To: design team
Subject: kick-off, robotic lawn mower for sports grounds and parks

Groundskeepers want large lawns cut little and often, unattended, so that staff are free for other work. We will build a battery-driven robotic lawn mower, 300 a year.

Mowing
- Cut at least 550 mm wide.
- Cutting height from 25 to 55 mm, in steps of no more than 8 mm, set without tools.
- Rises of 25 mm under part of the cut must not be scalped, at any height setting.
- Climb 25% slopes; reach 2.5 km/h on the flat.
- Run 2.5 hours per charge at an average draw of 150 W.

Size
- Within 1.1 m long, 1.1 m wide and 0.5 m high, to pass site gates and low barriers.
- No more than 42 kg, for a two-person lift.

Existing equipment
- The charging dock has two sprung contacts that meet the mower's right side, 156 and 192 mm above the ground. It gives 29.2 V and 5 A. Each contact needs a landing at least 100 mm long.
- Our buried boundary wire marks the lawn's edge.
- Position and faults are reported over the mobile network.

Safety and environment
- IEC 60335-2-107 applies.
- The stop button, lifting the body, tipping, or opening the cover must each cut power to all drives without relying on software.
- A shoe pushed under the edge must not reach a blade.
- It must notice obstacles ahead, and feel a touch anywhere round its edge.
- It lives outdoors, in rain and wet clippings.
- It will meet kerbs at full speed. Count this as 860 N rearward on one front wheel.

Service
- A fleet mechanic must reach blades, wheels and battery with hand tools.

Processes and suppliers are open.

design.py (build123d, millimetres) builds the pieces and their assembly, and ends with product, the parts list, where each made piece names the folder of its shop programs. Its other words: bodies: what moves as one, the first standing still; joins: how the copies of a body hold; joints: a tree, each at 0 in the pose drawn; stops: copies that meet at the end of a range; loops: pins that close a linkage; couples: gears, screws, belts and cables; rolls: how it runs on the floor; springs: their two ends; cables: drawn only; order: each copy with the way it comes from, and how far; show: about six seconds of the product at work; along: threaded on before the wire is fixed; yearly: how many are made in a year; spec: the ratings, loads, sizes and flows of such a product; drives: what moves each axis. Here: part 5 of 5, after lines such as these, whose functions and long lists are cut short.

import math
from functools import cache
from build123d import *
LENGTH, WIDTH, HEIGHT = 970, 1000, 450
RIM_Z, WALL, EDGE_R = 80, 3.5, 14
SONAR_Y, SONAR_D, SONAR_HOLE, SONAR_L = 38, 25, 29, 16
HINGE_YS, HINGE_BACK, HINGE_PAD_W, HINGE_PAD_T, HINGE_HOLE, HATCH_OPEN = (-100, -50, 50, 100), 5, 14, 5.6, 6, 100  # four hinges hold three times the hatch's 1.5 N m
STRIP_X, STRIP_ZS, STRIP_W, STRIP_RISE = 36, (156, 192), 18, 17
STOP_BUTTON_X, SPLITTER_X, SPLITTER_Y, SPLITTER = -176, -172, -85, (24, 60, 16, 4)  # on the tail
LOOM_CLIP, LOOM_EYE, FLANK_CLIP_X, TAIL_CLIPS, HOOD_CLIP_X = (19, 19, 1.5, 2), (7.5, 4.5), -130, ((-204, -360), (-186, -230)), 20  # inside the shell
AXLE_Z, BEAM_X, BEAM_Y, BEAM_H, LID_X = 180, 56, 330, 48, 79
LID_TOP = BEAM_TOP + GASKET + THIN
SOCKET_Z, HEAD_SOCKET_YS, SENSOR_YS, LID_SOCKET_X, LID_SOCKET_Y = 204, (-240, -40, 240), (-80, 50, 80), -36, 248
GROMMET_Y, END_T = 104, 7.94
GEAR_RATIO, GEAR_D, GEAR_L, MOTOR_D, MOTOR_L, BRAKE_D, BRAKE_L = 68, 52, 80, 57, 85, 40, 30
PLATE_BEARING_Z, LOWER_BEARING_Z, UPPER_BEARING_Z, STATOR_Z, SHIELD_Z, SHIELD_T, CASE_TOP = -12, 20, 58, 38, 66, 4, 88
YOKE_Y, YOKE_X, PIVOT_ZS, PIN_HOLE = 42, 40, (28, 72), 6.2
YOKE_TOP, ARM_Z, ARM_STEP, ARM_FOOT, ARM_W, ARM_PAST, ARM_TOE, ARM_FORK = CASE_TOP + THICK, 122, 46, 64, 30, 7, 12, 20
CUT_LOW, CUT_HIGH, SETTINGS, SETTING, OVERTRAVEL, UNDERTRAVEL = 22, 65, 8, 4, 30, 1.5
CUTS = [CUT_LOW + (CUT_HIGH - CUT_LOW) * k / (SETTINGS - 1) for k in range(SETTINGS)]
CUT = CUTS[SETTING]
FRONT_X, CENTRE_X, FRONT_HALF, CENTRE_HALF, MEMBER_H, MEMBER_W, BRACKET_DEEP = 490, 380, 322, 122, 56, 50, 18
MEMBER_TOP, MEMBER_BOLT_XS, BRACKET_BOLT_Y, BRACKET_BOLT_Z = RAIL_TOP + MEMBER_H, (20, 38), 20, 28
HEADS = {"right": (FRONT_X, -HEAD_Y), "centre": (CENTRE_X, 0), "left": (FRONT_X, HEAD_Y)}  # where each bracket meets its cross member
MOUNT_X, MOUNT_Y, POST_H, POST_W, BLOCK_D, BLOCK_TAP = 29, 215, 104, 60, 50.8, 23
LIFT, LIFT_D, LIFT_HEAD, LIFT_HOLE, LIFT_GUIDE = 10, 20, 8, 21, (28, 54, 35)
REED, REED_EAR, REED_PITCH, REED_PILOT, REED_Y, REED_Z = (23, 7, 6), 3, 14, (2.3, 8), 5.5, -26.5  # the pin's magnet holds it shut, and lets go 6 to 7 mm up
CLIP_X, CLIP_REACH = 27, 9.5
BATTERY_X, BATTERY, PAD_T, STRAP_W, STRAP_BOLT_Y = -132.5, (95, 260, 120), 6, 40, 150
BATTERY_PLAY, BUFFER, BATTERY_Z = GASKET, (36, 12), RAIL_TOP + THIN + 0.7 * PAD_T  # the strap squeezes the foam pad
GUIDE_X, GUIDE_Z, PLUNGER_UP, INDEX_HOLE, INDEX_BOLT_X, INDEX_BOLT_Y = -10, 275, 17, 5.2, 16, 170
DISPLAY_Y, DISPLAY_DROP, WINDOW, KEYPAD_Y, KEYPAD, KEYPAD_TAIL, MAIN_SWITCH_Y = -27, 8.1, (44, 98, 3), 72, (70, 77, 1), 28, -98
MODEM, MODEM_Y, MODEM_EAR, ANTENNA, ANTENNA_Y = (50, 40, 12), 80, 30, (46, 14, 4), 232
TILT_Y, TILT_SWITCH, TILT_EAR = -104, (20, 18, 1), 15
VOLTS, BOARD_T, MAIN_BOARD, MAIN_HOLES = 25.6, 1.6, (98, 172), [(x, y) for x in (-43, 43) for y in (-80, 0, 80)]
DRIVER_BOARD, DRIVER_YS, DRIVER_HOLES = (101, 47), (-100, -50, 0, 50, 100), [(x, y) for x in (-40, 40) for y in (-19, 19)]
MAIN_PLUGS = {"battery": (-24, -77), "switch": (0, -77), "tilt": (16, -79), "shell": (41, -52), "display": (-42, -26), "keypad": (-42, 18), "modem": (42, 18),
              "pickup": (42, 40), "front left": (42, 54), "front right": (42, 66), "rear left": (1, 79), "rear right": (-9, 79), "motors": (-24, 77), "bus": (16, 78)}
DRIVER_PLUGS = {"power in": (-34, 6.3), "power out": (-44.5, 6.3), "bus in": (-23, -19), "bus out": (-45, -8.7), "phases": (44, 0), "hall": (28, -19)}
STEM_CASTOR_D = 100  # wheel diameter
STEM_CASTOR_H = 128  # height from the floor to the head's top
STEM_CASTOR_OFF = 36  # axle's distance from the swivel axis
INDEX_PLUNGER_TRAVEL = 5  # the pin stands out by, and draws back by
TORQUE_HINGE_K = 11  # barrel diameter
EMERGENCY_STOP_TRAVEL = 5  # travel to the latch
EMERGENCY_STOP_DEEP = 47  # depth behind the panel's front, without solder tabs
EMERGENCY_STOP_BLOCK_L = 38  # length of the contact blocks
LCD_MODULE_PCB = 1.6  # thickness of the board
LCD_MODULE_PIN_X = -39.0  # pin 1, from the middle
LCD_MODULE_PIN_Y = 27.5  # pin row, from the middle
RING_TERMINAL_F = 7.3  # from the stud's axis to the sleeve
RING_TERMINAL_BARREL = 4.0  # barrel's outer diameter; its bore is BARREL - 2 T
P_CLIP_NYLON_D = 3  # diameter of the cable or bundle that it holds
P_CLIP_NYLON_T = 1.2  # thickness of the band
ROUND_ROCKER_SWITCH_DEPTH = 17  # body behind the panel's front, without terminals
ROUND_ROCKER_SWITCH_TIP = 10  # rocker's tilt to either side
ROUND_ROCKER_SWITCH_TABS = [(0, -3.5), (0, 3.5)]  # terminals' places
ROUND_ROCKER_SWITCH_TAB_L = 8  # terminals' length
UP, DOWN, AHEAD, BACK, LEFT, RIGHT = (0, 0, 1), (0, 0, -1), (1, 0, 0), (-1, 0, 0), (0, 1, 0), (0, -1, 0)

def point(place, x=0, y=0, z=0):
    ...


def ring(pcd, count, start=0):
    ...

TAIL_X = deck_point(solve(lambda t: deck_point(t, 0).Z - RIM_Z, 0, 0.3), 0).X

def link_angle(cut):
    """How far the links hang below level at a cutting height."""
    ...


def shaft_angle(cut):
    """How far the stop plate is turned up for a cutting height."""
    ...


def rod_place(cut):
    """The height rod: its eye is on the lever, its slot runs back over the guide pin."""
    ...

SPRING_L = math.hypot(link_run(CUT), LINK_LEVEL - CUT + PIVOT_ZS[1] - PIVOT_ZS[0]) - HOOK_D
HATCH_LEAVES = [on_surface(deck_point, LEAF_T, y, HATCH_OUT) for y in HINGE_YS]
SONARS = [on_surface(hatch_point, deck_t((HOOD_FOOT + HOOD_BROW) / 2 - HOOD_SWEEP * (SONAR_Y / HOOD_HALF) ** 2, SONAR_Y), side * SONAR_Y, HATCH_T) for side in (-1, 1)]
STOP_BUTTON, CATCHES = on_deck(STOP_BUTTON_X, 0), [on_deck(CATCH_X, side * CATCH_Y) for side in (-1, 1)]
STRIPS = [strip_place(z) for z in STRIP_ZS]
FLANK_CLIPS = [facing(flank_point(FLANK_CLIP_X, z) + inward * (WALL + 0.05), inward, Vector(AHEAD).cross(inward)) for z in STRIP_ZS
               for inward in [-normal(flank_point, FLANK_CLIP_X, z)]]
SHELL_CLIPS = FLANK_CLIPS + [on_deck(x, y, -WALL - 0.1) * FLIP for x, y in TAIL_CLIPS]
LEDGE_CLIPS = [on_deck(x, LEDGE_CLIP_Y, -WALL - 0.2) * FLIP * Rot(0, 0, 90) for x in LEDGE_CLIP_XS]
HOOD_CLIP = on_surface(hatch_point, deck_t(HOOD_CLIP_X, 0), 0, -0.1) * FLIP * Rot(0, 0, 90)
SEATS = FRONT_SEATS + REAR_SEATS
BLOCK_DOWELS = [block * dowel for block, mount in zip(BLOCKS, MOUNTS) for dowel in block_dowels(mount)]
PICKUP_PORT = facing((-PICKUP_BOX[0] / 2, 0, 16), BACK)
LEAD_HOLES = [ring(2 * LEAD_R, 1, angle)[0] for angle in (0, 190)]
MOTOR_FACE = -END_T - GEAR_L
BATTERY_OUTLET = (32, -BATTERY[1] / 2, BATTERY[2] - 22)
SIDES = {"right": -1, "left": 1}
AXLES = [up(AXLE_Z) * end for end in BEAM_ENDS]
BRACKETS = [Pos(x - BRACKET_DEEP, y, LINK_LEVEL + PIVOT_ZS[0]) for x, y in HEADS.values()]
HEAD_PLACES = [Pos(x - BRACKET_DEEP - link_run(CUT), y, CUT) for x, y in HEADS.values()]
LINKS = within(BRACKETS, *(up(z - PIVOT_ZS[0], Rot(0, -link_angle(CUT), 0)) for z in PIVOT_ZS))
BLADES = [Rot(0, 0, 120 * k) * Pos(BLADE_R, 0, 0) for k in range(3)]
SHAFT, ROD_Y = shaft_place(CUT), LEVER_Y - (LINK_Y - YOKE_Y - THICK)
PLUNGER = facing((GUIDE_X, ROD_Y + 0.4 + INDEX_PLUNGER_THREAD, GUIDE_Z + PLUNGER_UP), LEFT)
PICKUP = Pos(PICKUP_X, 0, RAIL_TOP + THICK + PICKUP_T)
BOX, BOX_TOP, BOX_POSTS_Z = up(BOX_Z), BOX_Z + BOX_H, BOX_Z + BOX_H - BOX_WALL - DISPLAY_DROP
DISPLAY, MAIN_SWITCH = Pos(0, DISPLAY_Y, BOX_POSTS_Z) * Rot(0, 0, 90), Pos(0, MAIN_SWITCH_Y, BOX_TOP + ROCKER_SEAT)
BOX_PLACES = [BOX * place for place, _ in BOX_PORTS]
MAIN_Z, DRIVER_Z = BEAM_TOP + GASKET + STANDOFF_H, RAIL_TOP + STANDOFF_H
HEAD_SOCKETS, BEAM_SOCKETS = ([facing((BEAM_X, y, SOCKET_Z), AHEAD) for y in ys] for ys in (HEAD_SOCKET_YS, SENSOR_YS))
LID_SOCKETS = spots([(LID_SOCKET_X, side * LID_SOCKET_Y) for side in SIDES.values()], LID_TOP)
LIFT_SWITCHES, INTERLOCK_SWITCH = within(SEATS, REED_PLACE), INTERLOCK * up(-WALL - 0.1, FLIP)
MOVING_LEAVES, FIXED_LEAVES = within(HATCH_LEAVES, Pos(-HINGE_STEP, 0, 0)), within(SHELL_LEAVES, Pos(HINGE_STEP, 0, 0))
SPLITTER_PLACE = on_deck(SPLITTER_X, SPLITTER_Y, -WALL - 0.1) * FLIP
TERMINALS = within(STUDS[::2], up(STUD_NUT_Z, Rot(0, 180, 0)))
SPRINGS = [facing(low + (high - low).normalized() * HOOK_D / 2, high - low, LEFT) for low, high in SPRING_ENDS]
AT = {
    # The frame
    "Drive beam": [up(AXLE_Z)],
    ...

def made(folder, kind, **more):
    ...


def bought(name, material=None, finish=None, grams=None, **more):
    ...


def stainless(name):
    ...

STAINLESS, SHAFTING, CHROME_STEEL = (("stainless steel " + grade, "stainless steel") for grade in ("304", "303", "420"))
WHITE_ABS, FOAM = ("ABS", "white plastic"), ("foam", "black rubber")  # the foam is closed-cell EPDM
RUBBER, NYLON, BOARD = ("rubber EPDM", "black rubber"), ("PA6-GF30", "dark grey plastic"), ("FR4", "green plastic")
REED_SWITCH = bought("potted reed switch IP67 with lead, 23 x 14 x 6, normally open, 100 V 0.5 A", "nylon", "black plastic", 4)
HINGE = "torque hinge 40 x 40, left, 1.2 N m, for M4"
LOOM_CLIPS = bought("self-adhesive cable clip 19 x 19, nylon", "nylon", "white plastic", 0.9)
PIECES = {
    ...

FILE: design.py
    "Hatch switch": REED_SWITCH,
    "Hatch seal": bought("self-adhesive semi-closed EPDM foam strip 8 x 3.5, 3 kPa", "foam", "black rubber", 8),
    "Catch magnet": bought("MAGNET 15x5"),
    "Hinge pad": made("hinge_pad", WHITE_ABS),
    "Fixed leaf": bought(HINGE, "zinc", "black paint", 32.5),
    "Hinge pin": bought(HINGE, "steel", "steel", 6),
    "Shell hinge screw": stainless("ISO10642 M4x16"),
    "Shell hinge nut": made("hinge_nut", SHAFTING),
    "Hatch": made("hatch", ("ABS", "#4fc068 plastic")),
    "Moving leaf": bought(HINGE, "zinc", "black paint", 26.6),
    "Hatch hinge screw": stainless("ISO10642 M4x10"),
    "Hatch hinge nut": made("hinge_nut", SHAFTING),
    "Hatch loom clip": LOOM_CLIPS,
    "Hatch magnet": bought("MAGNET 10x2"),
    "Strike": made("strike", ("stainless steel 430", "stainless steel")),
    "Sonar sleeve": made("sonar_sleeve", RUBBER),
    "Sonar transducer": bought("sealed ultrasonic transducer 25 mm, 40 kHz, 20 V", "aluminium", "black paint", 12),
}


def copies(*names, unit=0, of=1):
    """The copies of these pieces: all of them, or the share of one among several equal units."""
    return [f"{name}-{unit * (len(AT[name]) // of) + k + 1}" for name in names for k in range(len(AT[name]) // of)]


def pairs(first, second, how):
    """Joins each copy of the first list to its share of the second."""
    return [[copy, second[k * len(second) // len(first)], how] for k, copy in enumerate(first)]


def xyz(vector):
    return [round(value, 4) + 0 for value in Vector(vector)]


def way(place, x=0, y=0, z=1):
    return point(place, x, y, z) - point(place)


def joint(name, on, at, axis, kind="hinge", moves=None, **more):
    return {"name": name, "type": kind, "on": on, "moves": moves or name, "at": xyz(at), "axis": xyz(axis), **more}


def put(what, comes_from=None, travel=30, **more):
    return {"put": what, **({"from": xyz(comes_from), "travel": travel} if comes_from else {}), **more}


def put_each(names, z=1, travel=30, x=0, y=0):
    """Each copy comes along a direction of its own; those that share one go in one step."""
    ways = {}
    for copy in names:
        name, number = copy.rsplit("-", 1)
        ways.setdefault(tuple(xyz(way(AT[name][int(number) - 1], x, y, z))), []).append(copy)
    return [put(batch, direction, travel) for direction, batch in ways.items()]


def bolted(*names, travel=45, nut_travel=16):
    *bolts, nuts = names
    return put_each(copies(*bolts), travel=travel) + put_each(copies(nuts), travel=nut_travel)


def group(name, steps, comes_from=None, travel=30, **more):
    return [{"group": name, "steps": steps}, put(["@" + name], comes_from, travel, **more)]


def cable(d, finish, *through):
    return {"d": d, "finish": finish + " rubber", "through": [[body, xyz(at), xyz(Vector(along).normalized())] for body, at, along in through]}


def fixed(*through):
    return [("frame", at, along) for at, along in through]


def on_shell(*through):
    return [("shell", at, along) for at, along in through]


def local(body, place, *through):
    return [(body, point(place, *at), way(place, *along)) for at, along in through]


BODIES, JOINS, JOINTS, STOPS, LOOPS, COUPLES, BALANCE, DRIVES = {"frame": []}, [], [], [], [], [], [], []
WHEEL_STEPS, HEAD_STEPS, CABLES = [], [], []
DISCS, FLOATS = [f"{name} disc" for name in HEADS], [f"{name} float" for name in HEADS]
height_turn, float_turn = (lambda cut: round(shaft_angle(cut) - shaft_angle(CUT), 2)), (lambda cut: round(link_angle(CUT) - link_angle(cut), 2))
HEIGHT_RANGE = [height_turn(CUT_LOW), height_turn(CUT_HIGH)]
FLOAT_LOW, FLOAT_HIGH, FLOAT_TOP = (float_turn(cut) for cut in (CUT_LOW, CUT_HIGH, CUT_HIGH + OVERTRAVEL))
FLOAT_RANGE = [FLOAT_LOW, FLOAT_TOP]
MAIN_TOP, DRIVER_TOP = MAIN_Z + BOARD_T, DRIVER_Z + BOARD_T


def main_plug(name, along=DOWN, aside=0):
    return Vector(MAIN_PLUGS[name][0] + aside, MAIN_PLUGS[name][1], MAIN_TOP), along


def driver_plug(number, name, along=DOWN, aside=0):
    return Vector(DRIVER_PLUGS[name][0], DRIVER_PLUGS[name][1] + DRIVER_YS[number] + aside, DRIVER_TOP), along


for k, (side, sign) in enumerate(SIDES.items()):
    own = lambda *names: copies(*names, unit=k, of=2)
    axle, out, castor = AXLES[k], (0, sign, 0), AT["Castor head"][k]
    wheel, rotor, fork, roller = (f"{side} {name}" for name in ("wheel", "wheel rotor", "castor", "castor wheel"))
    BODIES |= {wheel: own("Gearbox output", "Stub axle", "Axle bearing inner", "Axle spacer", "Axle key", "Wheel hub", "Axle washer", "Axle screw", "Wheel", "Tyre",
                          "Wheel washer", "Wheel screw"),
               rotor: own("Wheel motor rotor"), fork: own("Castor fork"), roller: own("Castor wheel")}
    JOINTS += [joint(wheel, "frame", point(axle), LEFT), joint(rotor, "frame", point(axle, 0, 0, MOTOR_FACE), LEFT), joint(fork, "frame", point(castor), UP),
               joint(roller, fork, point(castor, STEM_CASTOR_OFF, 0, STEM_CASTOR_D / 2 - STEM_CASTOR_H), LEFT)]
    COUPLES.append({"follows": rotor, "drive": wheel, "ratio": GEAR_RATIO, "between": own("Wheel motor rotor", "Gearbox output"), "unit": True})
    DRIVES.append({"joint": wheel, "by": own("Wheel motor stator", "Wheel motor rotor"), "rated": 13, "peak": 22, "speed": 264})
    outers, inners, spacers = own("Axle bearing outer"), own("Axle bearing inner"), own("Axle spacer")
    WHEEL_STEPS += [put(own("Gearbox case", "Gearbox output", "Wheel motor stator", "Wheel motor rotor"), path=[[0, -sign * 30, 0], [0, 0, 100]]),
                    *(put(own(name), out) for name in ("Gearbox screw", "Housing O-ring", "Axle housing", "Housing screw")), put(own("Stub axle"), out, 70),
                    put([outers[0], inners[0]], out, 75), put(spacers[:1], out, 65), put([outers[1], inners[1]], out, 55), put(own("Axle circlip"), out, 40),
                    put(spacers[1:], out, 40), put(own("Axle seal"), out, 40),
                    *put_each(own("Axle key"), travel=8), *(put(own(name), out) for name in ("Wheel hub", "Axle washer", "Axle screw")),
                    *group(wheel, [put(own("Wheel")), put(own("Tyre"), out, 70)], out, 70), put(own("Wheel washer"), out), put(own("Wheel screw"), out)]
    back = MOTOR_FACE - MOTOR_L
    CABLES += [cable(4, "black", *fixed((point(axle, -sign * 20, 12, back), (0, -sign, 0)), driver_plug(4 * k, "phases"))),
               cable(3, "grey", *fixed((point(axle, -sign * 23, 0, back), (0, -sign, 0)), driver_plug(4 * k, "hall")))]

for k, name in enumerate(HEADS):
    own = lambda *names: copies(*names, unit=k, of=3)
    at, bracket, arm = HEAD_PLACES[k], BRACKETS[k], ["Short stop arm-1" if name == "centre" else f"Long stop arm-{k // 2 + 1}"]
    lift, lower, upper, head, disc, plate = (f"{name} {part}" for part in ("float", "lower link", "upper link", "head", "disc", "free plate"))
    links, bushes, outers, inners = own("Link"), own("Link bush"), own("Spindle bearing outer"), own("Spindle bearing inner")
    BODIES |= {lower: links[:1] + bushes[:4], upper: links[1:] + bushes[4:], plate: own("Free plate", "Plate bearing outer", "Plate circlip"),
               head: arm + own("Head case", "Disc motor stack", "Disc motor windings", "Disc motor leads", "Spindle bearing outer", "Bearing shield", "Lead bush",
                               "Shield circlip", "Lid O-ring", "Head yoke", "Head gland", "Head gland nut",
                               "Yoke screw", "Arm screw", "Yoke pin", "Yoke spring pin", "Yoke clip", "Yoke pin nut"),
               disc: own("Spindle", "Disc motor rotor", "Spindle bearing inner", "Spindle key", "Disc hub", "Cutting disc", "Disc nut", "Disc screw", "Blade screw",
                         "Plate bearing inner", "Spindle washer", "Spindle screw")}
    JOINTS += [joint(lift, "frame", point(bracket), LEFT, moves=lower, range=FLOAT_RANGE, after={"plunger": INDEX_PLUNGER_TRAVEL, "height": HEIGHT_RANGE[0]}),
               joint(upper, "frame", point(LINKS[2 * k + 1]), LEFT), joint(head, lower, point(at, 0, 0, PIVOT_ZS[0]), LEFT),
               joint(disc, head, point(at), UP), joint(plate, disc, point(at, 0, 0, PLATE_BEARING_Z), UP)]
    for n, blade in enumerate(own("Blade")):
        BODIES[f"{name} blade {n + 1}"] = [blade]
        JOINTS.append(joint(f"{name} blade {n + 1}", disc, point(at * BLADES[n]), UP))
    LOOPS.append({"between": [upper, head], "at": xyz(point(at, 0, 0, PIVOT_ZS[1])), "axis": LEFT})
    STOPS += [{"joint": lift, "at": FLOAT_RANGE[0], "between": arm + ["Stop edge-1"]}, {"joint": lift, "at": FLOAT_RANGE[1], "between": links[:1] + own("Head bracket")}]
    JOINS += [[outers[1], own("Bearing shield")[0], "press"]]
    BALANCE.append({"copy": own("Balance spring")[0], "from": [head, xyz(point(SPRINGS[k]))], "to": ["frame", xyz(point(SPRINGS[k], 0, 0, SPRING_L))]})
    DRIVES.append({"joint": disc, "by": own("Disc motor stack", "Disc motor rotor"), "rated": 0.16, "peak": 0.33, "speed": 18000})
    bench = [put(own("Head case")), put([outers[0], inners[0]], UP, 75), put(own("Disc motor stack", "Disc motor windings", "Disc motor leads"), UP, 60),
             *group(f"{name} rotor", [put(own("Spindle")), put(own("Disc motor rotor"), UP, 40)], UP, 105),
             *group(f"{name} shield", [put(own("Bearing shield")), put(own("Lead bush"), UP, 8), put([outers[1], inners[1]], DOWN, 12)], UP, 35),
             put(own("Shield circlip"), UP, 22), put(own("Lid O-ring"), UP, 5),
             *group(f"{name} yoke", [put(own("Head yoke")), put(own("Head gland"), UP, 12), put(own("Head gland nut"), DOWN, 10)], UP, 80),
             put(own("Yoke screw"), UP, 15),
             *put_each(own("Spindle key"), travel=5), put(own("Disc hub"), DOWN, 35), *group(disc, [put(own("Cutting disc")), put(own("Disc nut"), UP, 5)], DOWN, 20),
             put(own("Disc screw"), DOWN, 15), put(own("Blade"), DOWN, 5), put(own("Blade screw"), DOWN, 10),
             *group(plate, [put(own("Free plate")), put(own("Plate bearing outer", "Plate bearing inner"), UP, 14), put(own("Plate circlip"), UP, 6)], DOWN, 15),
             put(own("Spindle washer"), DOWN, 10), put(own("Spindle screw"), DOWN, 15)]
    for link in (lower, upper):
        HEAD_STEPS += group(link, [put(BODIES[link][:1]), *put_each(BODIES[link][1:], travel=5)], BACK, 50)
    HEAD_STEPS += [*put_each(own("Bracket pin", "Bracket spring pin"), travel=16), *put_each(own("Bracket clip"), z=0, x=-1, travel=9),
                   *put_each(own("Bracket pin nut"), travel=10), *group(head, bench, DOWN, 130), put(own("Yoke pin nut"), BACK, 40),  # held on a spanner
                   *put_each(own("Yoke pin", "Yoke spring pin"), travel=16), *put_each(own("Yoke clip"), z=0, x=-1, travel=9), put(arm, UP, 40),
                   put(own("Arm screw"), UP, 20),
                   *put_each(own("Balance spring"), z=0, y=1, travel=20)]
    y, (head_x, head_y, _) = HEAD_SOCKET_YS[k], point(at)
    inward = (0, -math.copysign(1, y), 0)
    pigtails = [[((BEAM_X - 16, y, SOCKET_Z + rise), BACK), *([((28, y - math.copysign(14, y), SOCKET_Z + 5 + rise), inward),
                                                                ((32, math.copysign(140, y), SOCKET_Z + rise), inward)] if name != "centre" else [])] for rise in (-2, 2)]
    CABLES += [cable(6, "black", *local(head, at, ((0, 0, CASE_TOP - 4), UP), ((0, 0, YOKE_TOP + 24), UP)),
                     *fixed(((head_x - 75, head_y + 0.4 * (y - head_y), 252), (-1, (y - head_y) / 130, 0))), *local("frame", HEAD_SOCKETS[k], ((0, 0, 46), DOWN))),
               cable(3, "black", *fixed(*pigtails[0], driver_plug(k + 1, "phases"))), cable(2, "grey", *fixed(*pigtails[1], driver_plug(k + 1, "hall"))),
               cable(2, "grey", *local(head, at, ((1.5, 0, CASE_TOP - 4), DOWN), ((*LEAD_HOLES[0], SHIELD_Z + SHIELD_T), DOWN),
                                       ((*LEAD_HOLES[0], STATOR_Z + 14.5), DOWN)))]
    for n in (-1, 0, 1):
        hole, lead = Vector(*LEAD_HOLES[1], SHIELD_Z + SHIELD_T) + ring(2, 1, 180 + 120 * n)[0], ring(2 * 21.1, 1, 190 + 20 * n)[0]
        CABLES.append(cable(1.4, "red", *local(head, at, ((-1, -1.5 * n, CASE_TOP - 4), DOWN), (hole, DOWN), (hole - (0, 0, SHIELD_T + 1), DOWN),
                                               ((*lead, STATOR_Z + 16), DOWN))))

BODIES |= {"height shaft": copies("Height shaft", "Stop plate", "Stop edge", "Height lever", "Shaft bolt", "Lever bolt", "Shaft nut") + ["Rod pin-1", "Rod clip-1"],
           "height rod": ["Height rod-1", "Rod bush-1"],
           "plunger": ["Plunger-1"], "stop button": ["Stop button head-1"], "main switch": ["Main switch rocker-1"],
           "hatch": copies("Hatch", "Moving leaf", "Hatch hinge screw", "Hatch hinge nut", "Hatch loom clip", "Hatch magnet", "Strike", "Sonar sleeve", "Sonar transducer"),
           "shell": copies("Shell", "Bumper", "Bumper ribbon", "Front block", "Rear block", "Block dowel", "Mount lower plate", "Mount rubber", "Mount upper plate",
                           "Lift pin", "Lift magnet", "Lift washer", "Lift screw", "Charging strip", "Strip stud", "Strip washer", "Strip thin nut", "Ring terminal",
                           "Strip nut", "Stop button body", "Stop button nut", "Stop button contacts", "Loom splitter", "Shell loom clip", "Hatch switch", "Hatch seal",
                           "Catch magnet", "Hinge pad", "Fixed leaf", "Hinge pin", "Shell hinge screw", "Shell hinge nut")}
JOINTS += [joint("lift", "frame", point(SEATS[0]), UP, "slide", moves="shell", range=[0, LIFT], holds_by="hand"),
           joint("plunger", "frame", point(PLUNGER), LEFT, "slide", range=[0, INDEX_PLUNGER_TRAVEL], holds_by=["Plunger-1", "Plunger body-1"]),
           joint("height", "frame", point(SHAFT), RIGHT, moves="height shaft", range=HEIGHT_RANGE,
                 after={"plunger": INDEX_PLUNGER_TRAVEL, **dict.fromkeys(FLOATS, FLOAT_HIGH)}, holds_by=["Plunger-1", "Height rod-1"]),
           joint("height rod", "height shaft", point(AT["Height rod"][0]), LEFT),
           joint("hatch", "shell", point(MOVING_LEAVES[0], 0, 0, TORQUE_HINGE_K / 2), RIGHT, range=[0, HATCH_OPEN], holds_by=["Fixed leaf-1", "Moving leaf-1"]),
           joint("stop button", "shell", point(STOP_BUTTON), -way(STOP_BUTTON), "slide", range=[0, EMERGENCY_STOP_TRAVEL],
                 holds_by=["Stop button head-1", "Stop button body-1"]),
           joint("main switch", "frame", point(MAIN_SWITCH), BACK, range=[0, 2 * ROUND_ROCKER_SWITCH_TIP], holds_by=["Main switch rocker-1", "Main switch body-1"])]
LOOPS.append({"between": ["height rod", "frame"], "type": "slot", "at": [GUIDE_X, ROD_Y, GUIDE_Z], "axis": LEFT, "along": xyz(way(rod_place(CUT), 1, 0, 0))})
STOPS += [{"joint": "height", "at": end, "between": ["Height rod-1", "Rod bush-2"]}
          for end in HEIGHT_RANGE] + [{"joint": "hatch", "at": 0, "between": ["Strike-1", "Catch magnet-1"]}]
STOPS += [{"joint": "lift", "at": 0, "between": ["Lift pin-1", "Front member-1"]}, {"joint": "lift", "at": LIFT, "between": ["Lift washer-1", "Lift guide-1"]}]

# Every screw without a lock nut is set with thread locker, which also seals those that enter the beam; it is listed for the two on the shafts' ends only
# The beam's standoffs are of the closed kind, and let no water through its floor; they are drawn tapped through
for first, second, how in (("End plate", "Drive beam", "glue"), ("Beam nut", "Drive beam", "press"), ("Beam standoff", "Drive beam", "press"),
                           ("Stay nut", "Drive beam", "press"), ("Lid standoff", "Beam lid", "press"), ("Lid nut", "Beam lid", "press"), ("Tilt nut", "Beam lid", "press"),
                           ("Tray nut", "Battery tray", "press"), ("Bracket dowel", "Head bracket", "press"), ("Disc nut", "Cutting disc", "press"),
                           ("Strip stud", "Charging strip", "press"), ("Link bush", "Link", "press"), ("Axle seal", "Axle housing", "press"),
                           ("Plate bearing outer", "Free plate", "press"),
                           ("Tyre", "Wheel", "glue"), ("Disc motor stack", "Head case", "glue"), ("Disc motor rotor", "Spindle", "glue"),
                           ("Stop edge", "Stop plate", "clamp"),
                           ("Window", "Control case", "glue"), ("Keypad", "Control case", "glue"), ("Antenna", "Beam lid", "glue"),
                           ("Pickup coil", "Pickup bracket", "glue"),
                           ("Bumper", "Shell", "glue"), ("Bumper ribbon", "Bumper", "glue"), ("Front block", "Shell", "glue"), ("Rear block", "Shell", "glue"),
                           ("Loom splitter", "Shell", "glue"), ("Hatch switch", "Shell", "glue"), ("Hatch magnet", "Hatch", "glue"), ("Lift magnet", "Lift pin", "glue"),
                           ("Shell hinge nut", "Shell", "glue"), ("Hinge pad", "Shell", "glue"),
                           ("Hatch seal", "Shell", "glue"), ("Catch magnet", "Shell", "glue"), ("Strike", "Hatch", "glue"), ("Sonar sleeve", "Hatch", "glue"),
                           ("Sonar transducer", "Sonar sleeve", "glue"),
                           ("Lead bush", "Bearing shield", "glue"), ("Bearing shield", "Head case", "glue"), ("Hatch hinge nut", "Hatch", "glue"),
                           ("Shell loom clip", "Shell", "glue"), ("Hatch loom clip", "Hatch", "glue"),
                           ("Axle screw", "Stub axle", "glue"), ("Spindle screw", "Spindle", "glue"), ("Tray buffer", "Battery tray", "glue"),
                           ("Strap buffer", "Battery strap", "glue"),
                           ("Main switch body", "Control case", "snap"), ("Shield circlip", "Head case", "snap"), ("Plate circlip", "Free plate", "snap")):
    JOINS += pairs(copies(first), copies(second), how)
MEMBER_NUTS = {"Centre member-1": copies("Member clinch nut")[:3], "Front member-1": copies("Member clinch nut")[3:]}
JOINS += pairs(copies("Block dowel"), copies("Front block", "Rear block"), "press")
JOINS += [["Rod bush-1", "Height rod-1", "press"], *([nut, member, "press"] for member, nuts in MEMBER_NUTS.items() for nut in nuts)]

# Rails: the battery gives 25.6 V (29.2 V on charge) and 30 A to the main board, through a sealed plug and a 30 A fuse. From there:
#   motor rail 25.6 V, 15.5 A rated and 28.4 A peak, and 0.5 A for the brakes, through two 31 A relays in series to the five driver boards (2 x 2.5 mm2; each board has an XT60 in and an XT60 out)
#   behind a 1.5 A fuse and the main switch, two step-down converters: 12 V 1 A for the relays' coils and the sonar; 5 V 1 A for processor, display and modem
#   the switched 25.6 V also goes along the bus, 0.25 A: from it, or from the motor rail, each driver board makes 12 V for its gate drivers and 5 V for its processor and the Hall sensors
#   charging 29.2 V 5 A from the two strips, through the shell's plug, a 7.5 A fuse and two diodes side by side to the battery
# The first relay charges the drivers' 3300 uF through 47 ohms (0.6 A), and then the second bridges the resistor. The processor reads the rail back at each step, and finds a welded contact.
# Each wheel motor (4 A rated, 7 A peak) and each disc motor (2.5 A, 4.8 A) has a driver board of its own, a phase cable and a Hall cable; each head unplugs at the beam.
# The six-core bus also brings the brakes' supply, the two-wire serial line, and an address line that each driver passes on once it has taken its number.
# Each wheel motor has a spring-applied brake (24 V 5 W). A transistor on the main board, which follows the second relay's coil, feeds both from the motor rail,
# through the bus and the Hall cables. The drivers also short the windings, and stay alive to do so when the relays have opened.
# The stop button, the hatch's switch, the tilt switch and the four lift switches lie in series with both relays' coils (0.24 A), so each of them cuts all five drives.
# Sonar transducers, bumper ribbon, stop button, hatch switch and strips meet in the splitter and reach the main board through the shell's plug.
# The pickup coil and the lift switches plug into the beam, and go on through the grommet in its lid. Tilt switch, display, keypad and modem plug into the main board.
THROUGH_LID = {"motors": (-5.8, -1.2), "return": (-2.2, -4.6), "bus": (2, 6), "front right": (4.5, -4.5), "front left": (6, -1), "pickup": (1.5, -6.5),
               "rear left": (-4, 4.5), "rear right": (0, 0)}


def to_main(name, pole=0):
    """From under the grommet up to a plug of the main board."""
    (x, y), (plug, _) = THROUGH_LID["return" if pole < 0 else name], main_plug(name, aside=-3.6 * pole)
    foot = Vector(x, GROMMET_Y + y, MAIN_TOP)
    toward = (plug - foot).normalized()
    return fixed((foot - (0, 0, 20), UP), (foot + (0, 0, 6), UP), ((foot + plug) / 2 + (0, 0, 6 + min((plug - foot).length / 2, 24)), toward), (plug + (0, 0, 6), DOWN),
                 (plug, DOWN))


def service_loop(name, far, out, back, aside=0):
    """A lead runs on to y = far and doubles back to its plug, each way at an (x, z) of its own. It is long enough to lay the case beside the board."""
    plug, _ = main_plug(name, aside=aside)
    onward = Vector(0, math.copysign(1, far - plug.Y), 0)
    first, second = Vector(out[0], far, out[1]), Vector(back[0], far, back[1])
    return fixed((first, onward), ((first + second) / 2 + onward * (second - first).length / 2, second - first), (second, -onward),
                 (Vector(plug.X, plug.Y, back[1]) + onward * 14, -onward), (Vector(plug.X, plug.Y, back[1] - 14), DOWN), (plug, DOWN))


for name, plug, pole, finish in (("motors", "power", 1, "red"), ("motors", "power", -1, "black"), ("bus", "bus", 0, "grey")):
    CABLES.append(cable(3.4, finish, *fixed(driver_plug(4, plug + " in", UP, 3.6 * pole)), *to_main(name, pole)))
    for k in range(4):
        (start, _), (end, _) = driver_plug(k + 1, plug + " out", aside=3.6 * pole), driver_plug(k, plug + " in", aside=3.6 * pole)
        CABLES.append(cable(3.4, finish, *fixed((start, UP), ((start + end) / 2 + (4 * pole, 0, 36), end - start), (end, DOWN))))

LEAD_END, PLUG_END, PIGTAIL = ((-REED[0] / 2, 0, REED[2] / 2), BACK), ((0, 0, 36), DOWN), ((0, 0, -12), DOWN)
for name, y, port in zip(("front right", "pickup", "front left"), SENSOR_YS, BEAM_SOCKETS):
    clip_z, sign = MEMBER_TOP + P_CLIP_NYLON_D / 2 + P_CLIP_NYLON_T, math.copysign(1, y)
    if name == "pickup":
        start = local("frame", PICKUP * PICKUP_PORT, ((0, 0, -11), UP), ((0, 0, 24), UP)) + fixed(((FRONT_X + MEMBER_W + 2, y, clip_z), BACK))
    else:
        start = local("frame", LIFT_SWITCHES[sign > 0], LEAD_END) + fixed(*(((FRONT_X + x, sign * MOUNT_Y + REED_Y + sign * aside, MEMBER_TOP + z), along) for x, aside, z, along in (
            (56, 2, -6, (1, 0.3 * sign, 0.2)), (66, 16, 4, (0, 0.8 * sign, 1)), (52, 36, 12, (-1, 0.4 * sign, 0)), (0, 36, 10, BACK))),
                                                                          ((FRONT_X - 42, sign * 170, MEMBER_TOP + 10), (0, -sign, 0)))
    under_lid = [((THROUGH_LID[name][0] + 6, GROMMET_Y + THROUGH_LID[name][1] - 22, SOCKET_Z), LEFT)] if y < GROMMET_Y - 40 else []
    CABLES += [cable(P_CLIP_NYLON_D, "grey", *start, *fixed(*(((CENTRE_X + x, y, clip_z), BACK) for x in (CLIP_X + 8, 0))), *local("frame", port, PLUG_END)),
               cable(2, "grey", *local("frame", port, PIGTAIL), *fixed(*under_lid), *to_main(name))]
for (side, sign), switch, port in zip(SIDES.items(), LIFT_SWITCHES[2:], LID_SOCKETS):
    name, inward = "rear " + side, (0, -sign, 0)
    (x, y), top = THROUGH_LID[name], point(switch, *LEAD_END[0])
    CABLES += [cable(3, "grey", *local("frame", switch, LEAD_END), *fixed((top + (0, -sign * 10, 9), inward), ((top.X - 6, sign * (LID_SOCKET_Y + 12), top.Z + 6), (-0.5, -sign, -0.5))),
                     *local("frame", port, PLUG_END)),
               cable(2, "grey", *local("frame", port, PIGTAIL), *fixed(((LID_SOCKET_X, sign * (LID_SOCKET_Y - 10), LID_TOP - 21), inward),
                                                                       ((x - 6, GROMMET_Y + y + sign * 22, SOCKET_Z + 2), inward)), *to_main(name))]

ANTENNA_WAYS = [(((92, -150, 250), LEFT), ((108, 30, 272), LEFT)), (((62, 180, 243), RIGHT), ((72, 142, 245), (0.7, -1, 0.2)), ((106, 114, 266), (0.1, -1, 0.6)))]
BATTERY_LEAD, SOCKET = Vector(BATTERY_X, 0, BATTERY_Z) + BATTERY_OUTLET + (0, -14, 0), BOX_PLACES[1]
CABLES += [cable(8, "black", *fixed((BATTERY_LEAD, RIGHT),
                                    ((BATTERY_LEAD + point(BOX_PLACES[0], 0, 0, 46)) / 2 + (0, -48, 0), point(BOX_PLACES[0]) - BATTERY_LEAD - (0, 20, 0))),
                 *local("frame", BOX_PLACES[0], ((0, 0, 46), DOWN))),
           cable(4, "grey", *local("frame", SOCKET, ((0, 0, -16), DOWN)), *service_loop("shell", -10, (44, 286), (44, 262))),
           cable(1, "grey", *local("frame", DISPLAY, ((LCD_MODULE_PIN_X + 19, LCD_MODULE_PIN_Y, -LCD_MODULE_PCB), DOWN)), *service_loop("display", 40, (-49, 284), (-49, 266))),
           cable(0.5, "grey", *fixed(((0, KEYPAD_Y - KEYPAD_TAIL, BOX_TOP), DOWN), ((0, KEYPAD_Y - KEYPAD_TAIL, BOX_TOP - 8), DOWN), ((-4, 28, 284), RIGHT)),
                 *service_loop("keypad", -30, (-8, 280), (-36, 274))),
           cable(3.5, "grey", *fixed(((12, MODEM_Y - MODEM[1] / 2, BOX_POSTS_Z - 6), RIGHT)), *service_loop("modem", -40, (6, 283), (30, 274))),
           cable(2, "grey", *fixed(((5, TILT_Y, LID_TOP + TILT_SWITCH[1]), UP), ((12, TILT_Y + 12, MAIN_TOP + 19), (0.4, 1, 0)), main_plug("tilt")))]
for k, (side, finish) in enumerate(((-1, "red"), (1, "black"))):
    x = MAIN_PLUGS["battery"][0] + 3.6 * side
    CABLES += [cable(3, finish, *local("frame", BOX_PLACES[0], ((3 * side, 0, -16), DOWN)), *service_loop("battery", -15, (x, 286), (x, 266), 3.6 * side)),
               cable(2.5, "red", *local("frame", MAIN_SWITCH, ((*ROUND_ROCKER_SWITCH_TABS[k], -ROUND_ROCKER_SWITCH_DEPTH - ROUND_ROCKER_SWITCH_TAB_L), DOWN)),
                     *fixed(((10 - 2 * side, MAIN_SWITCH_Y + 14, 266), (0.6, 1, 0))), *service_loop("switch", -15, (22 - 2 * side, 266), (2 * side, 264), 2 * side))]
    port, via = BOX_PLACES[2 + k], ANTENNA_WAYS[k]
    CABLES.append(cable(2.8, "black", *fixed(((ANTENNA[0] / 2, side * ANTENNA_Y, LID_TOP + 6), AHEAD), *via),
                        *local("frame", port, ((0, 0, 24), DOWN), ((0, 0, -9), DOWN)),
                        *fixed(((MODEM[0] / 2, MODEM_Y + side * 14, BOX_POSTS_Z - 7), BACK))))

END, MID = SPLITTER[1] / 2, SPLITTER[2] / 2  # the splitter's +y end is its right one, and its +x runs up the tail
CABLES += [cable(8, "black", *local("frame", SOCKET, ((0, 0, 46), UP)), *fixed(((-55, -235, 305), (-1, 0, 0.3))),
                 *local("shell", SPLITTER_PLACE, ((5, END, MID), RIGHT))),
           cable(3.5, "yellow", *local("shell", SPLITTER_PLACE, ((-6, -END, MID), RIGHT)),
                 *local("shell", STOP_BUTTON, ((-5, -EMERGENCY_STOP_BLOCK_L / 2 - 16, -24), DOWN),
                        ((-5, 4 - EMERGENCY_STOP_BLOCK_L / 2, 8 - EMERGENCY_STOP_DEEP), LEFT))),
           cable(2.5, "grey", *on_shell(((TAIL_X - 4.4, -150, RIM_Z + 1), DOWN), ((TAIL_X - 4.4, -150, RIM_Z - 6), DOWN), ((TAIL_X + 5, -150, RIM_Z - 15.4), AHEAD),
                                     ((TAIL_X + 14.4, -150, RIM_Z - 6), UP), ((-196, -140, 220), (0.15, 0.2, 1))),
                 *local("shell", SPLITTER_PLACE, ((-SPLITTER[0] / 2, 18, MID), AHEAD))),
           cable(3, "grey", *local("shell", INTERLOCK_SWITCH, LEAD_END), *(spot for clip in LEDGE_CLIPS for spot in local("shell", clip, ((0, 0, LOOM_CLIP[2] + LOOM_EYE[1] / 2), LEFT))),
                 *on_shell(((-150, -200, 360), LEFT), ((-148, -135, 362), LEFT)), *local("shell", SPLITTER_PLACE, ((SPLITTER[0] / 2, 22, MID), BACK)))]
# The sonar's leads hang in a loop behind the control case, which the open hatch draws up: they are 370 long from its clip, and need 280
for k, finish in enumerate(("black", "red")):
    z, eye = STRIP_ZS[k], (1.7 - 3.4 * k, 0, LOOM_CLIP[2] + LOOM_EYE[1] / 2)
    clipped = [spot for clip in SHELL_CLIPS[2:] for spot in local("shell", clip, ((-eye[0], *eye[1:]), RIGHT))]
    CABLES += [cable(3, finish, *local("shell", TERMINALS[k], ((RING_TERMINAL_F + 4, 0, RING_TERMINAL_BARREL / 2), AHEAD)),
                     *local("shell", FLANK_CLIPS[k], ((0, *eye[1:]), RIGHT)),
                     *on_shell(((-192, -422, z + 10), (-0.5, 1, 0.3))), *clipped,
                     *local("shell", SPLITTER_PLACE, ((4 * k - 9, END, MID), RIGHT))),
               cable(3, "grey", *local("hatch", SONARS[k], ((0, 0, -SONAR_L), DOWN)), ("hatch", (100, (2 * k - 1) * 20, 345), (-1, 0, 0.25)),
                     *local("hatch", HOOD_CLIP, (eye, LEFT)), ("hatch", (-45, (2 * k - 1) * 4, 398), (-1, 0, -0.2)),
                     *on_shell(((-86 - 5 * k, -4, 335), DOWN), ((-92 - 5 * k, -30, 296), RIGHT), ((-108 - 5 * k, -54, 335), UP), ((-134, -66 + 5 * k, 362), (-1, -0.2, 0))),
                     *local("shell", SPLITTER_PLACE, ((SPLITTER[0] / 2, -12 - 8 * k, MID), BACK)))]


def guide_steps(k, *path):
    own = lambda *names: copies(*names, unit=k, of=len(SEATS))
    return [*group(f"lift guide {k + 1}", [put(own("Lift guide")), *put_each(own("Lift switch"), travel=8), *put_each(own("Switch screw"), travel=12)], path=path),
            put(own("Guide screw"), UP, 20)]


LID_STEPS = [put(["Beam lid-1"]), put(copies("Lid standoff"), DOWN, 12), put(copies("Lid nut", "Tilt nut"), DOWN, 5), put(["Grommet-1"], UP, 8),
             put(copies("Sensor socket")[3:], UP, 15), put(copies("Sensor socket nut")[3:], DOWN, 12), put(["Tilt switch-1"], UP, 10), put(copies("Tilt screw"), UP, 10)]

SHAFT_STEPS = [put(["Height shaft-1"]), put(["Pivot block-1"], RIGHT, 150), put(["Pivot block-2"], LEFT, 150),
               *group("stop plate", [put(["Stop plate-1"]), put(["Stop edge-1"], way(SHAFT, 1, 0, 0), 15)], -way(SHAFT), 40), put(["Height lever-1"], way(SHAFT), 20),
               *bolted("Shaft bolt", "Lever bolt", "Shaft nut")]
CASE_STEPS = [put(["Control case-1"]), put(copies("Window", "Keypad"), UP, 10), put(copies("Main switch body", "Main switch rocker", "Main switch gasket"), UP, 30),
              *put_each(copies("Battery socket", "Shell socket", "Antenna gland"), travel=20), *put_each(copies("Socket nut", "Antenna gland nut"), travel=15),
              put(copies("Display board", "Display bezel", "Display screen"), DOWN, 70), put(["Modem-1"], DOWN, 70), put(copies("Module screw"), DOWN, 10)]
SHELL_STEPS = [put(["Shell-1"]), put(["Bumper-1"], DOWN, 40), put(["Bumper ribbon-1"], in_place="threaded"),
               *(step for k, block in enumerate(copies("Front block", "Rear block"))
                 for step in group(f"block {k + 1}", [put([block]), *put_each(copies("Block dowel", unit=k, of=len(SEATS)), travel=10)], -way(BLOCK_DOWELS[2 * k]), 20)),
               put(copies("Mount lower plate", "Mount rubber", "Mount upper plate"), DOWN, 25), put(copies("Lift pin"), DOWN, 25), put(copies("Lift magnet"), DOWN, 35),
               put(["Hatch seal-1"], UP, 20), *put_each(copies("Shell hinge nut"), z=-1, travel=8),
               *put_each(copies("Catch magnet"), travel=8), *put_each(copies("Loom splitter", "Shell loom clip", "Hatch switch"), travel=20),
               put(copies("Stop button body", "Stop button head"), way(STOP_BUTTON), 20), *put_each(["Stop button nut-1"], z=-1, travel=15),
               *put_each(["Stop button contacts-1"], z=-1, travel=10),
               *(step for k, name in enumerate(("lower strip", "upper strip"))
                 for step in group(name, [put(copies("Charging strip", unit=k, of=2)), *put_each(copies("Strip stud", unit=k, of=2), z=-1, travel=20)],
                                   way(STRIPS[k]), 20)),
               *put_each(copies("Strip washer"), travel=15), *put_each(copies("Strip thin nut"), z=-1, travel=15), *put_each(copies("Ring terminal"), travel=15),
               *put_each(copies("Strip nut"), travel=15), *put_each(copies("Hinge pad"), travel=10)]
HATCH_STEPS = [put(["Hatch-1"]), *put_each(copies("Sonar sleeve"), travel=25), *put_each(copies("Sonar transducer"), travel=20),
               *put_each(copies("Strike", "Hatch hinge nut", "Hatch magnet"), z=-1, travel=8), *put_each(["Hatch loom clip-1"], travel=10),
               put(copies("Moving leaf", "Fixed leaf", "Hinge pin"), way(HATCH_LEAVES[0]), 10), *put_each(copies("Hatch hinge screw"), travel=15)]
ORDER = [put(["Drive beam-1"]), put(copies("Beam nut"), DOWN, 5), put(copies("Stay nut"), BACK, 5), put(copies("Beam standoff"), DOWN, 12),
         *put_each(copies("End plate"), travel=16), *put_each(copies("End screw"), travel=15),
         *group("rails", [put(copies("Rail")), put(copies("Rail sleeve"), UP, 30)], DOWN, 10),
         *group("battery tray", [put(["Battery tray-1"]), put(copies("Tray nut"), DOWN, 5)], UP, 20), put(copies("Bolt seal ring", "Bolt seal lip"), UP, 10),
         *bolted("Beam bolt", "Tray bolt", "Rail nut"),
         *(step for member, nuts in MEMBER_NUTS.items() for step in group(member[:-2].lower(), [put([member]), put(nuts, DOWN, 5)], UP, 20)),
         *bolted("Member bolt", "Member nut"), put(copies("Castor sleeve"), AHEAD, 45), put(copies("Castor bracket"), UP, 20),
         *bolted("Castor rail bolt", "Castor bracket bolt", "Castor bracket nut", travel=105),
         *group("head brackets", [put(copies("Head bracket")), put(copies("Bracket dowel"), AHEAD, 10)], BACK, 10),
         put(copies("Right deflector", "Left deflector"), DOWN, 60), put(copies("Stay screw"), AHEAD, 15),
         *bolted("Web bolt", "Deflector bolt", "Web nut", travel=25, nut_travel=55), *guide_steps(0, [45, 0, 0]), *guide_steps(1, [45, 0, 0]),
         put(copies("Castor head", "Castor fork", "Castor wheel"), DOWN, 30), put(copies("Castor nut"), UP, 25),
         put(["Pickup bracket-1"], AHEAD, 45), put(copies("Nose bolt"), DOWN, 30), put(copies("Nose washer"), UP, 16), put(copies("Nose nut"), UP, 16), *WHEEL_STEPS,
         put(copies("Driver board"), UP, 95), put(copies("Driver screw"), UP, 10), put(copies("Head socket") + copies("Sensor socket")[:3], AHEAD, 20),
         put(copies("Head socket nut") + copies("Sensor socket nut")[:3], BACK, 14),
         *group("height shaft", SHAFT_STEPS, UP, 80), put(copies("Block washer"), UP, 10), *bolted("Block bolt", "Block nut", travel=95), *HEAD_STEPS,
         put(["Beam gasket-1"], UP, 10), put(copies("Beam gasket washer"), UP, 10), *group("lid", LID_STEPS, UP, 20), put(copies("Lid screw"), UP, 15),
         put(copies("Rear post", "Antenna"), UP, 10), put(copies("Post screw"), UP, 20),
         *guide_steps(2, [0, 65, 0], [0, 0, 70]), *guide_steps(3, [0, -65, 0], [0, 0, 70]),
         put(["Index bracket-1"], UP, 10), put(copies("Index screw"), UP, 15), put(["Rod bush-2"], RIGHT, 10),
         *group("height rod", [put(["Height rod-1"]), put(["Rod bush-1"], LEFT, 5)], RIGHT, 10),
         put(copies("Rod pin"), RIGHT, 12), *put_each(copies("Rod clip"), z=0, x=-1, travel=9), put(["Plunger nut-1"], LEFT, 10),
         put(copies("Plunger body", "Plunger"), LEFT, 30),
         put(["Main board-1"], UP, 10), put(copies("Main board screw"), UP, 10), put(["Case gasket-1"], UP, 20), put(copies("Case gasket washer"), UP, 10),
         *group("control case", CASE_STEPS, UP, 80), put(copies("Case washer"), UP, 10), put(copies("Case screw"), UP, 20),
         put(["Pickup coil-1"], UP, 10), *group("pickup box", [put(["Pickup box-1"]), put(["Pickup gland-1"], BACK, 12), put(["Pickup gland nut-1"], AHEAD, 10)], UP, 35),
         put(copies("Pickup screw"), UP, 15), put(copies("Cable clip"), UP, 10), put(copies("Clip screw"), UP, 15),
         put(["Battery pad-1"], UP, 30), *put_each(copies("Tray buffer"), travel=5), put(["Battery-1"], UP, 130),
         *group("battery strap", [put(["Battery strap-1"]), *put_each(copies("Strap buffer"), travel=5)], UP, 130), put(copies("Strap screw"), UP, 15),
         *put_each(copies("Battery plug", "Head plug", "Sensor plug"), travel=15),
         *group("shell", SHELL_STEPS, UP, 320), put(copies("Lift washer"), DOWN, 12), put(copies("Lift screw"), DOWN, 20),
         *(put([screw], path=[[0, -sign * 75, 0], [0, 0, 150]]) for screw, sign in zip(copies("Cross screw"), SIDES.values())),  # through the hatch's opening
         *put_each(["Shell plug-1"], travel=25),
         *group("hatch", HATCH_STEPS, (-0.6, 0, 0.8), 60), *put_each(copies("Shell hinge screw"), travel=20)]

product = {
    "name": "Robotic lawn mower",
    "yearly": 300,
    "pieces": PIECES,
    "bodies": BODIES,
    "joins": JOINS,
    "joints": JOINTS,
    "stops": STOPS,
    "loops": LOOPS,
    "couples": COUPLES,
    "springs": BALANCE,
    "drives": DRIVES,
    "rolls": {"along": AHEAD, "wheels": [[f"{side} {wheel}", f"{tread}-{k + 1}"] for wheel, tread in (("wheel", "Tyre"), ("castor wheel", "Castor wheel"))
                                         for k, side in enumerate(SIDES)]},
    "cables": CABLES,
    "order": ORDER,
    "show": [{"move": {"hatch": 75, "plunger": INDEX_PLUNGER_TRAVEL}, "seconds": 1},
             *({"move": {"height": height_turn(cut), **dict.fromkeys(FLOATS, float_turn(cut))}, "seconds": 0.2, "steady": True} for cut in CUTS[SETTING - 1::-1]),
             {"move": {"hatch": 0, "plunger": 0}, "seconds": 0.8},
             {"move": {"roll": 500, **dict.fromkeys(DISCS, 2160)}, "seconds": 1.2, "steady": True},
             {"move": {"roll": 750, **dict.fromkeys(DISCS, 3240), FLOATS[0]: FLOAT_HIGH, FLOATS[2]: 0}, "seconds": 0.6, "steady": True},
             {"move": {"roll": 1000, **dict.fromkeys(DISCS, 4320), **dict.fromkeys(FLOATS, FLOAT_LOW), FLOATS[1]: FLOAT_HIGH}, "seconds": 0.6, "steady": True},
             {"move": {"roll": 1500, **dict.fromkeys(DISCS, 6480), FLOATS[1]: FLOAT_LOW}, "seconds": 1.2, "steady": True}],
    "spec": {"size": [LENGTH, WIDTH, HEIGHT], "grams": 36700, "volts": VOLTS, "watts": 150, "run_hours": 2.5,
             "loads": [{"joint": "right wheel", "newton_metres": 22}, {"on": "Castor wheel-1", "newtons": 860, "way": BACK}]},  # at a kerb, until the tail lifts
}
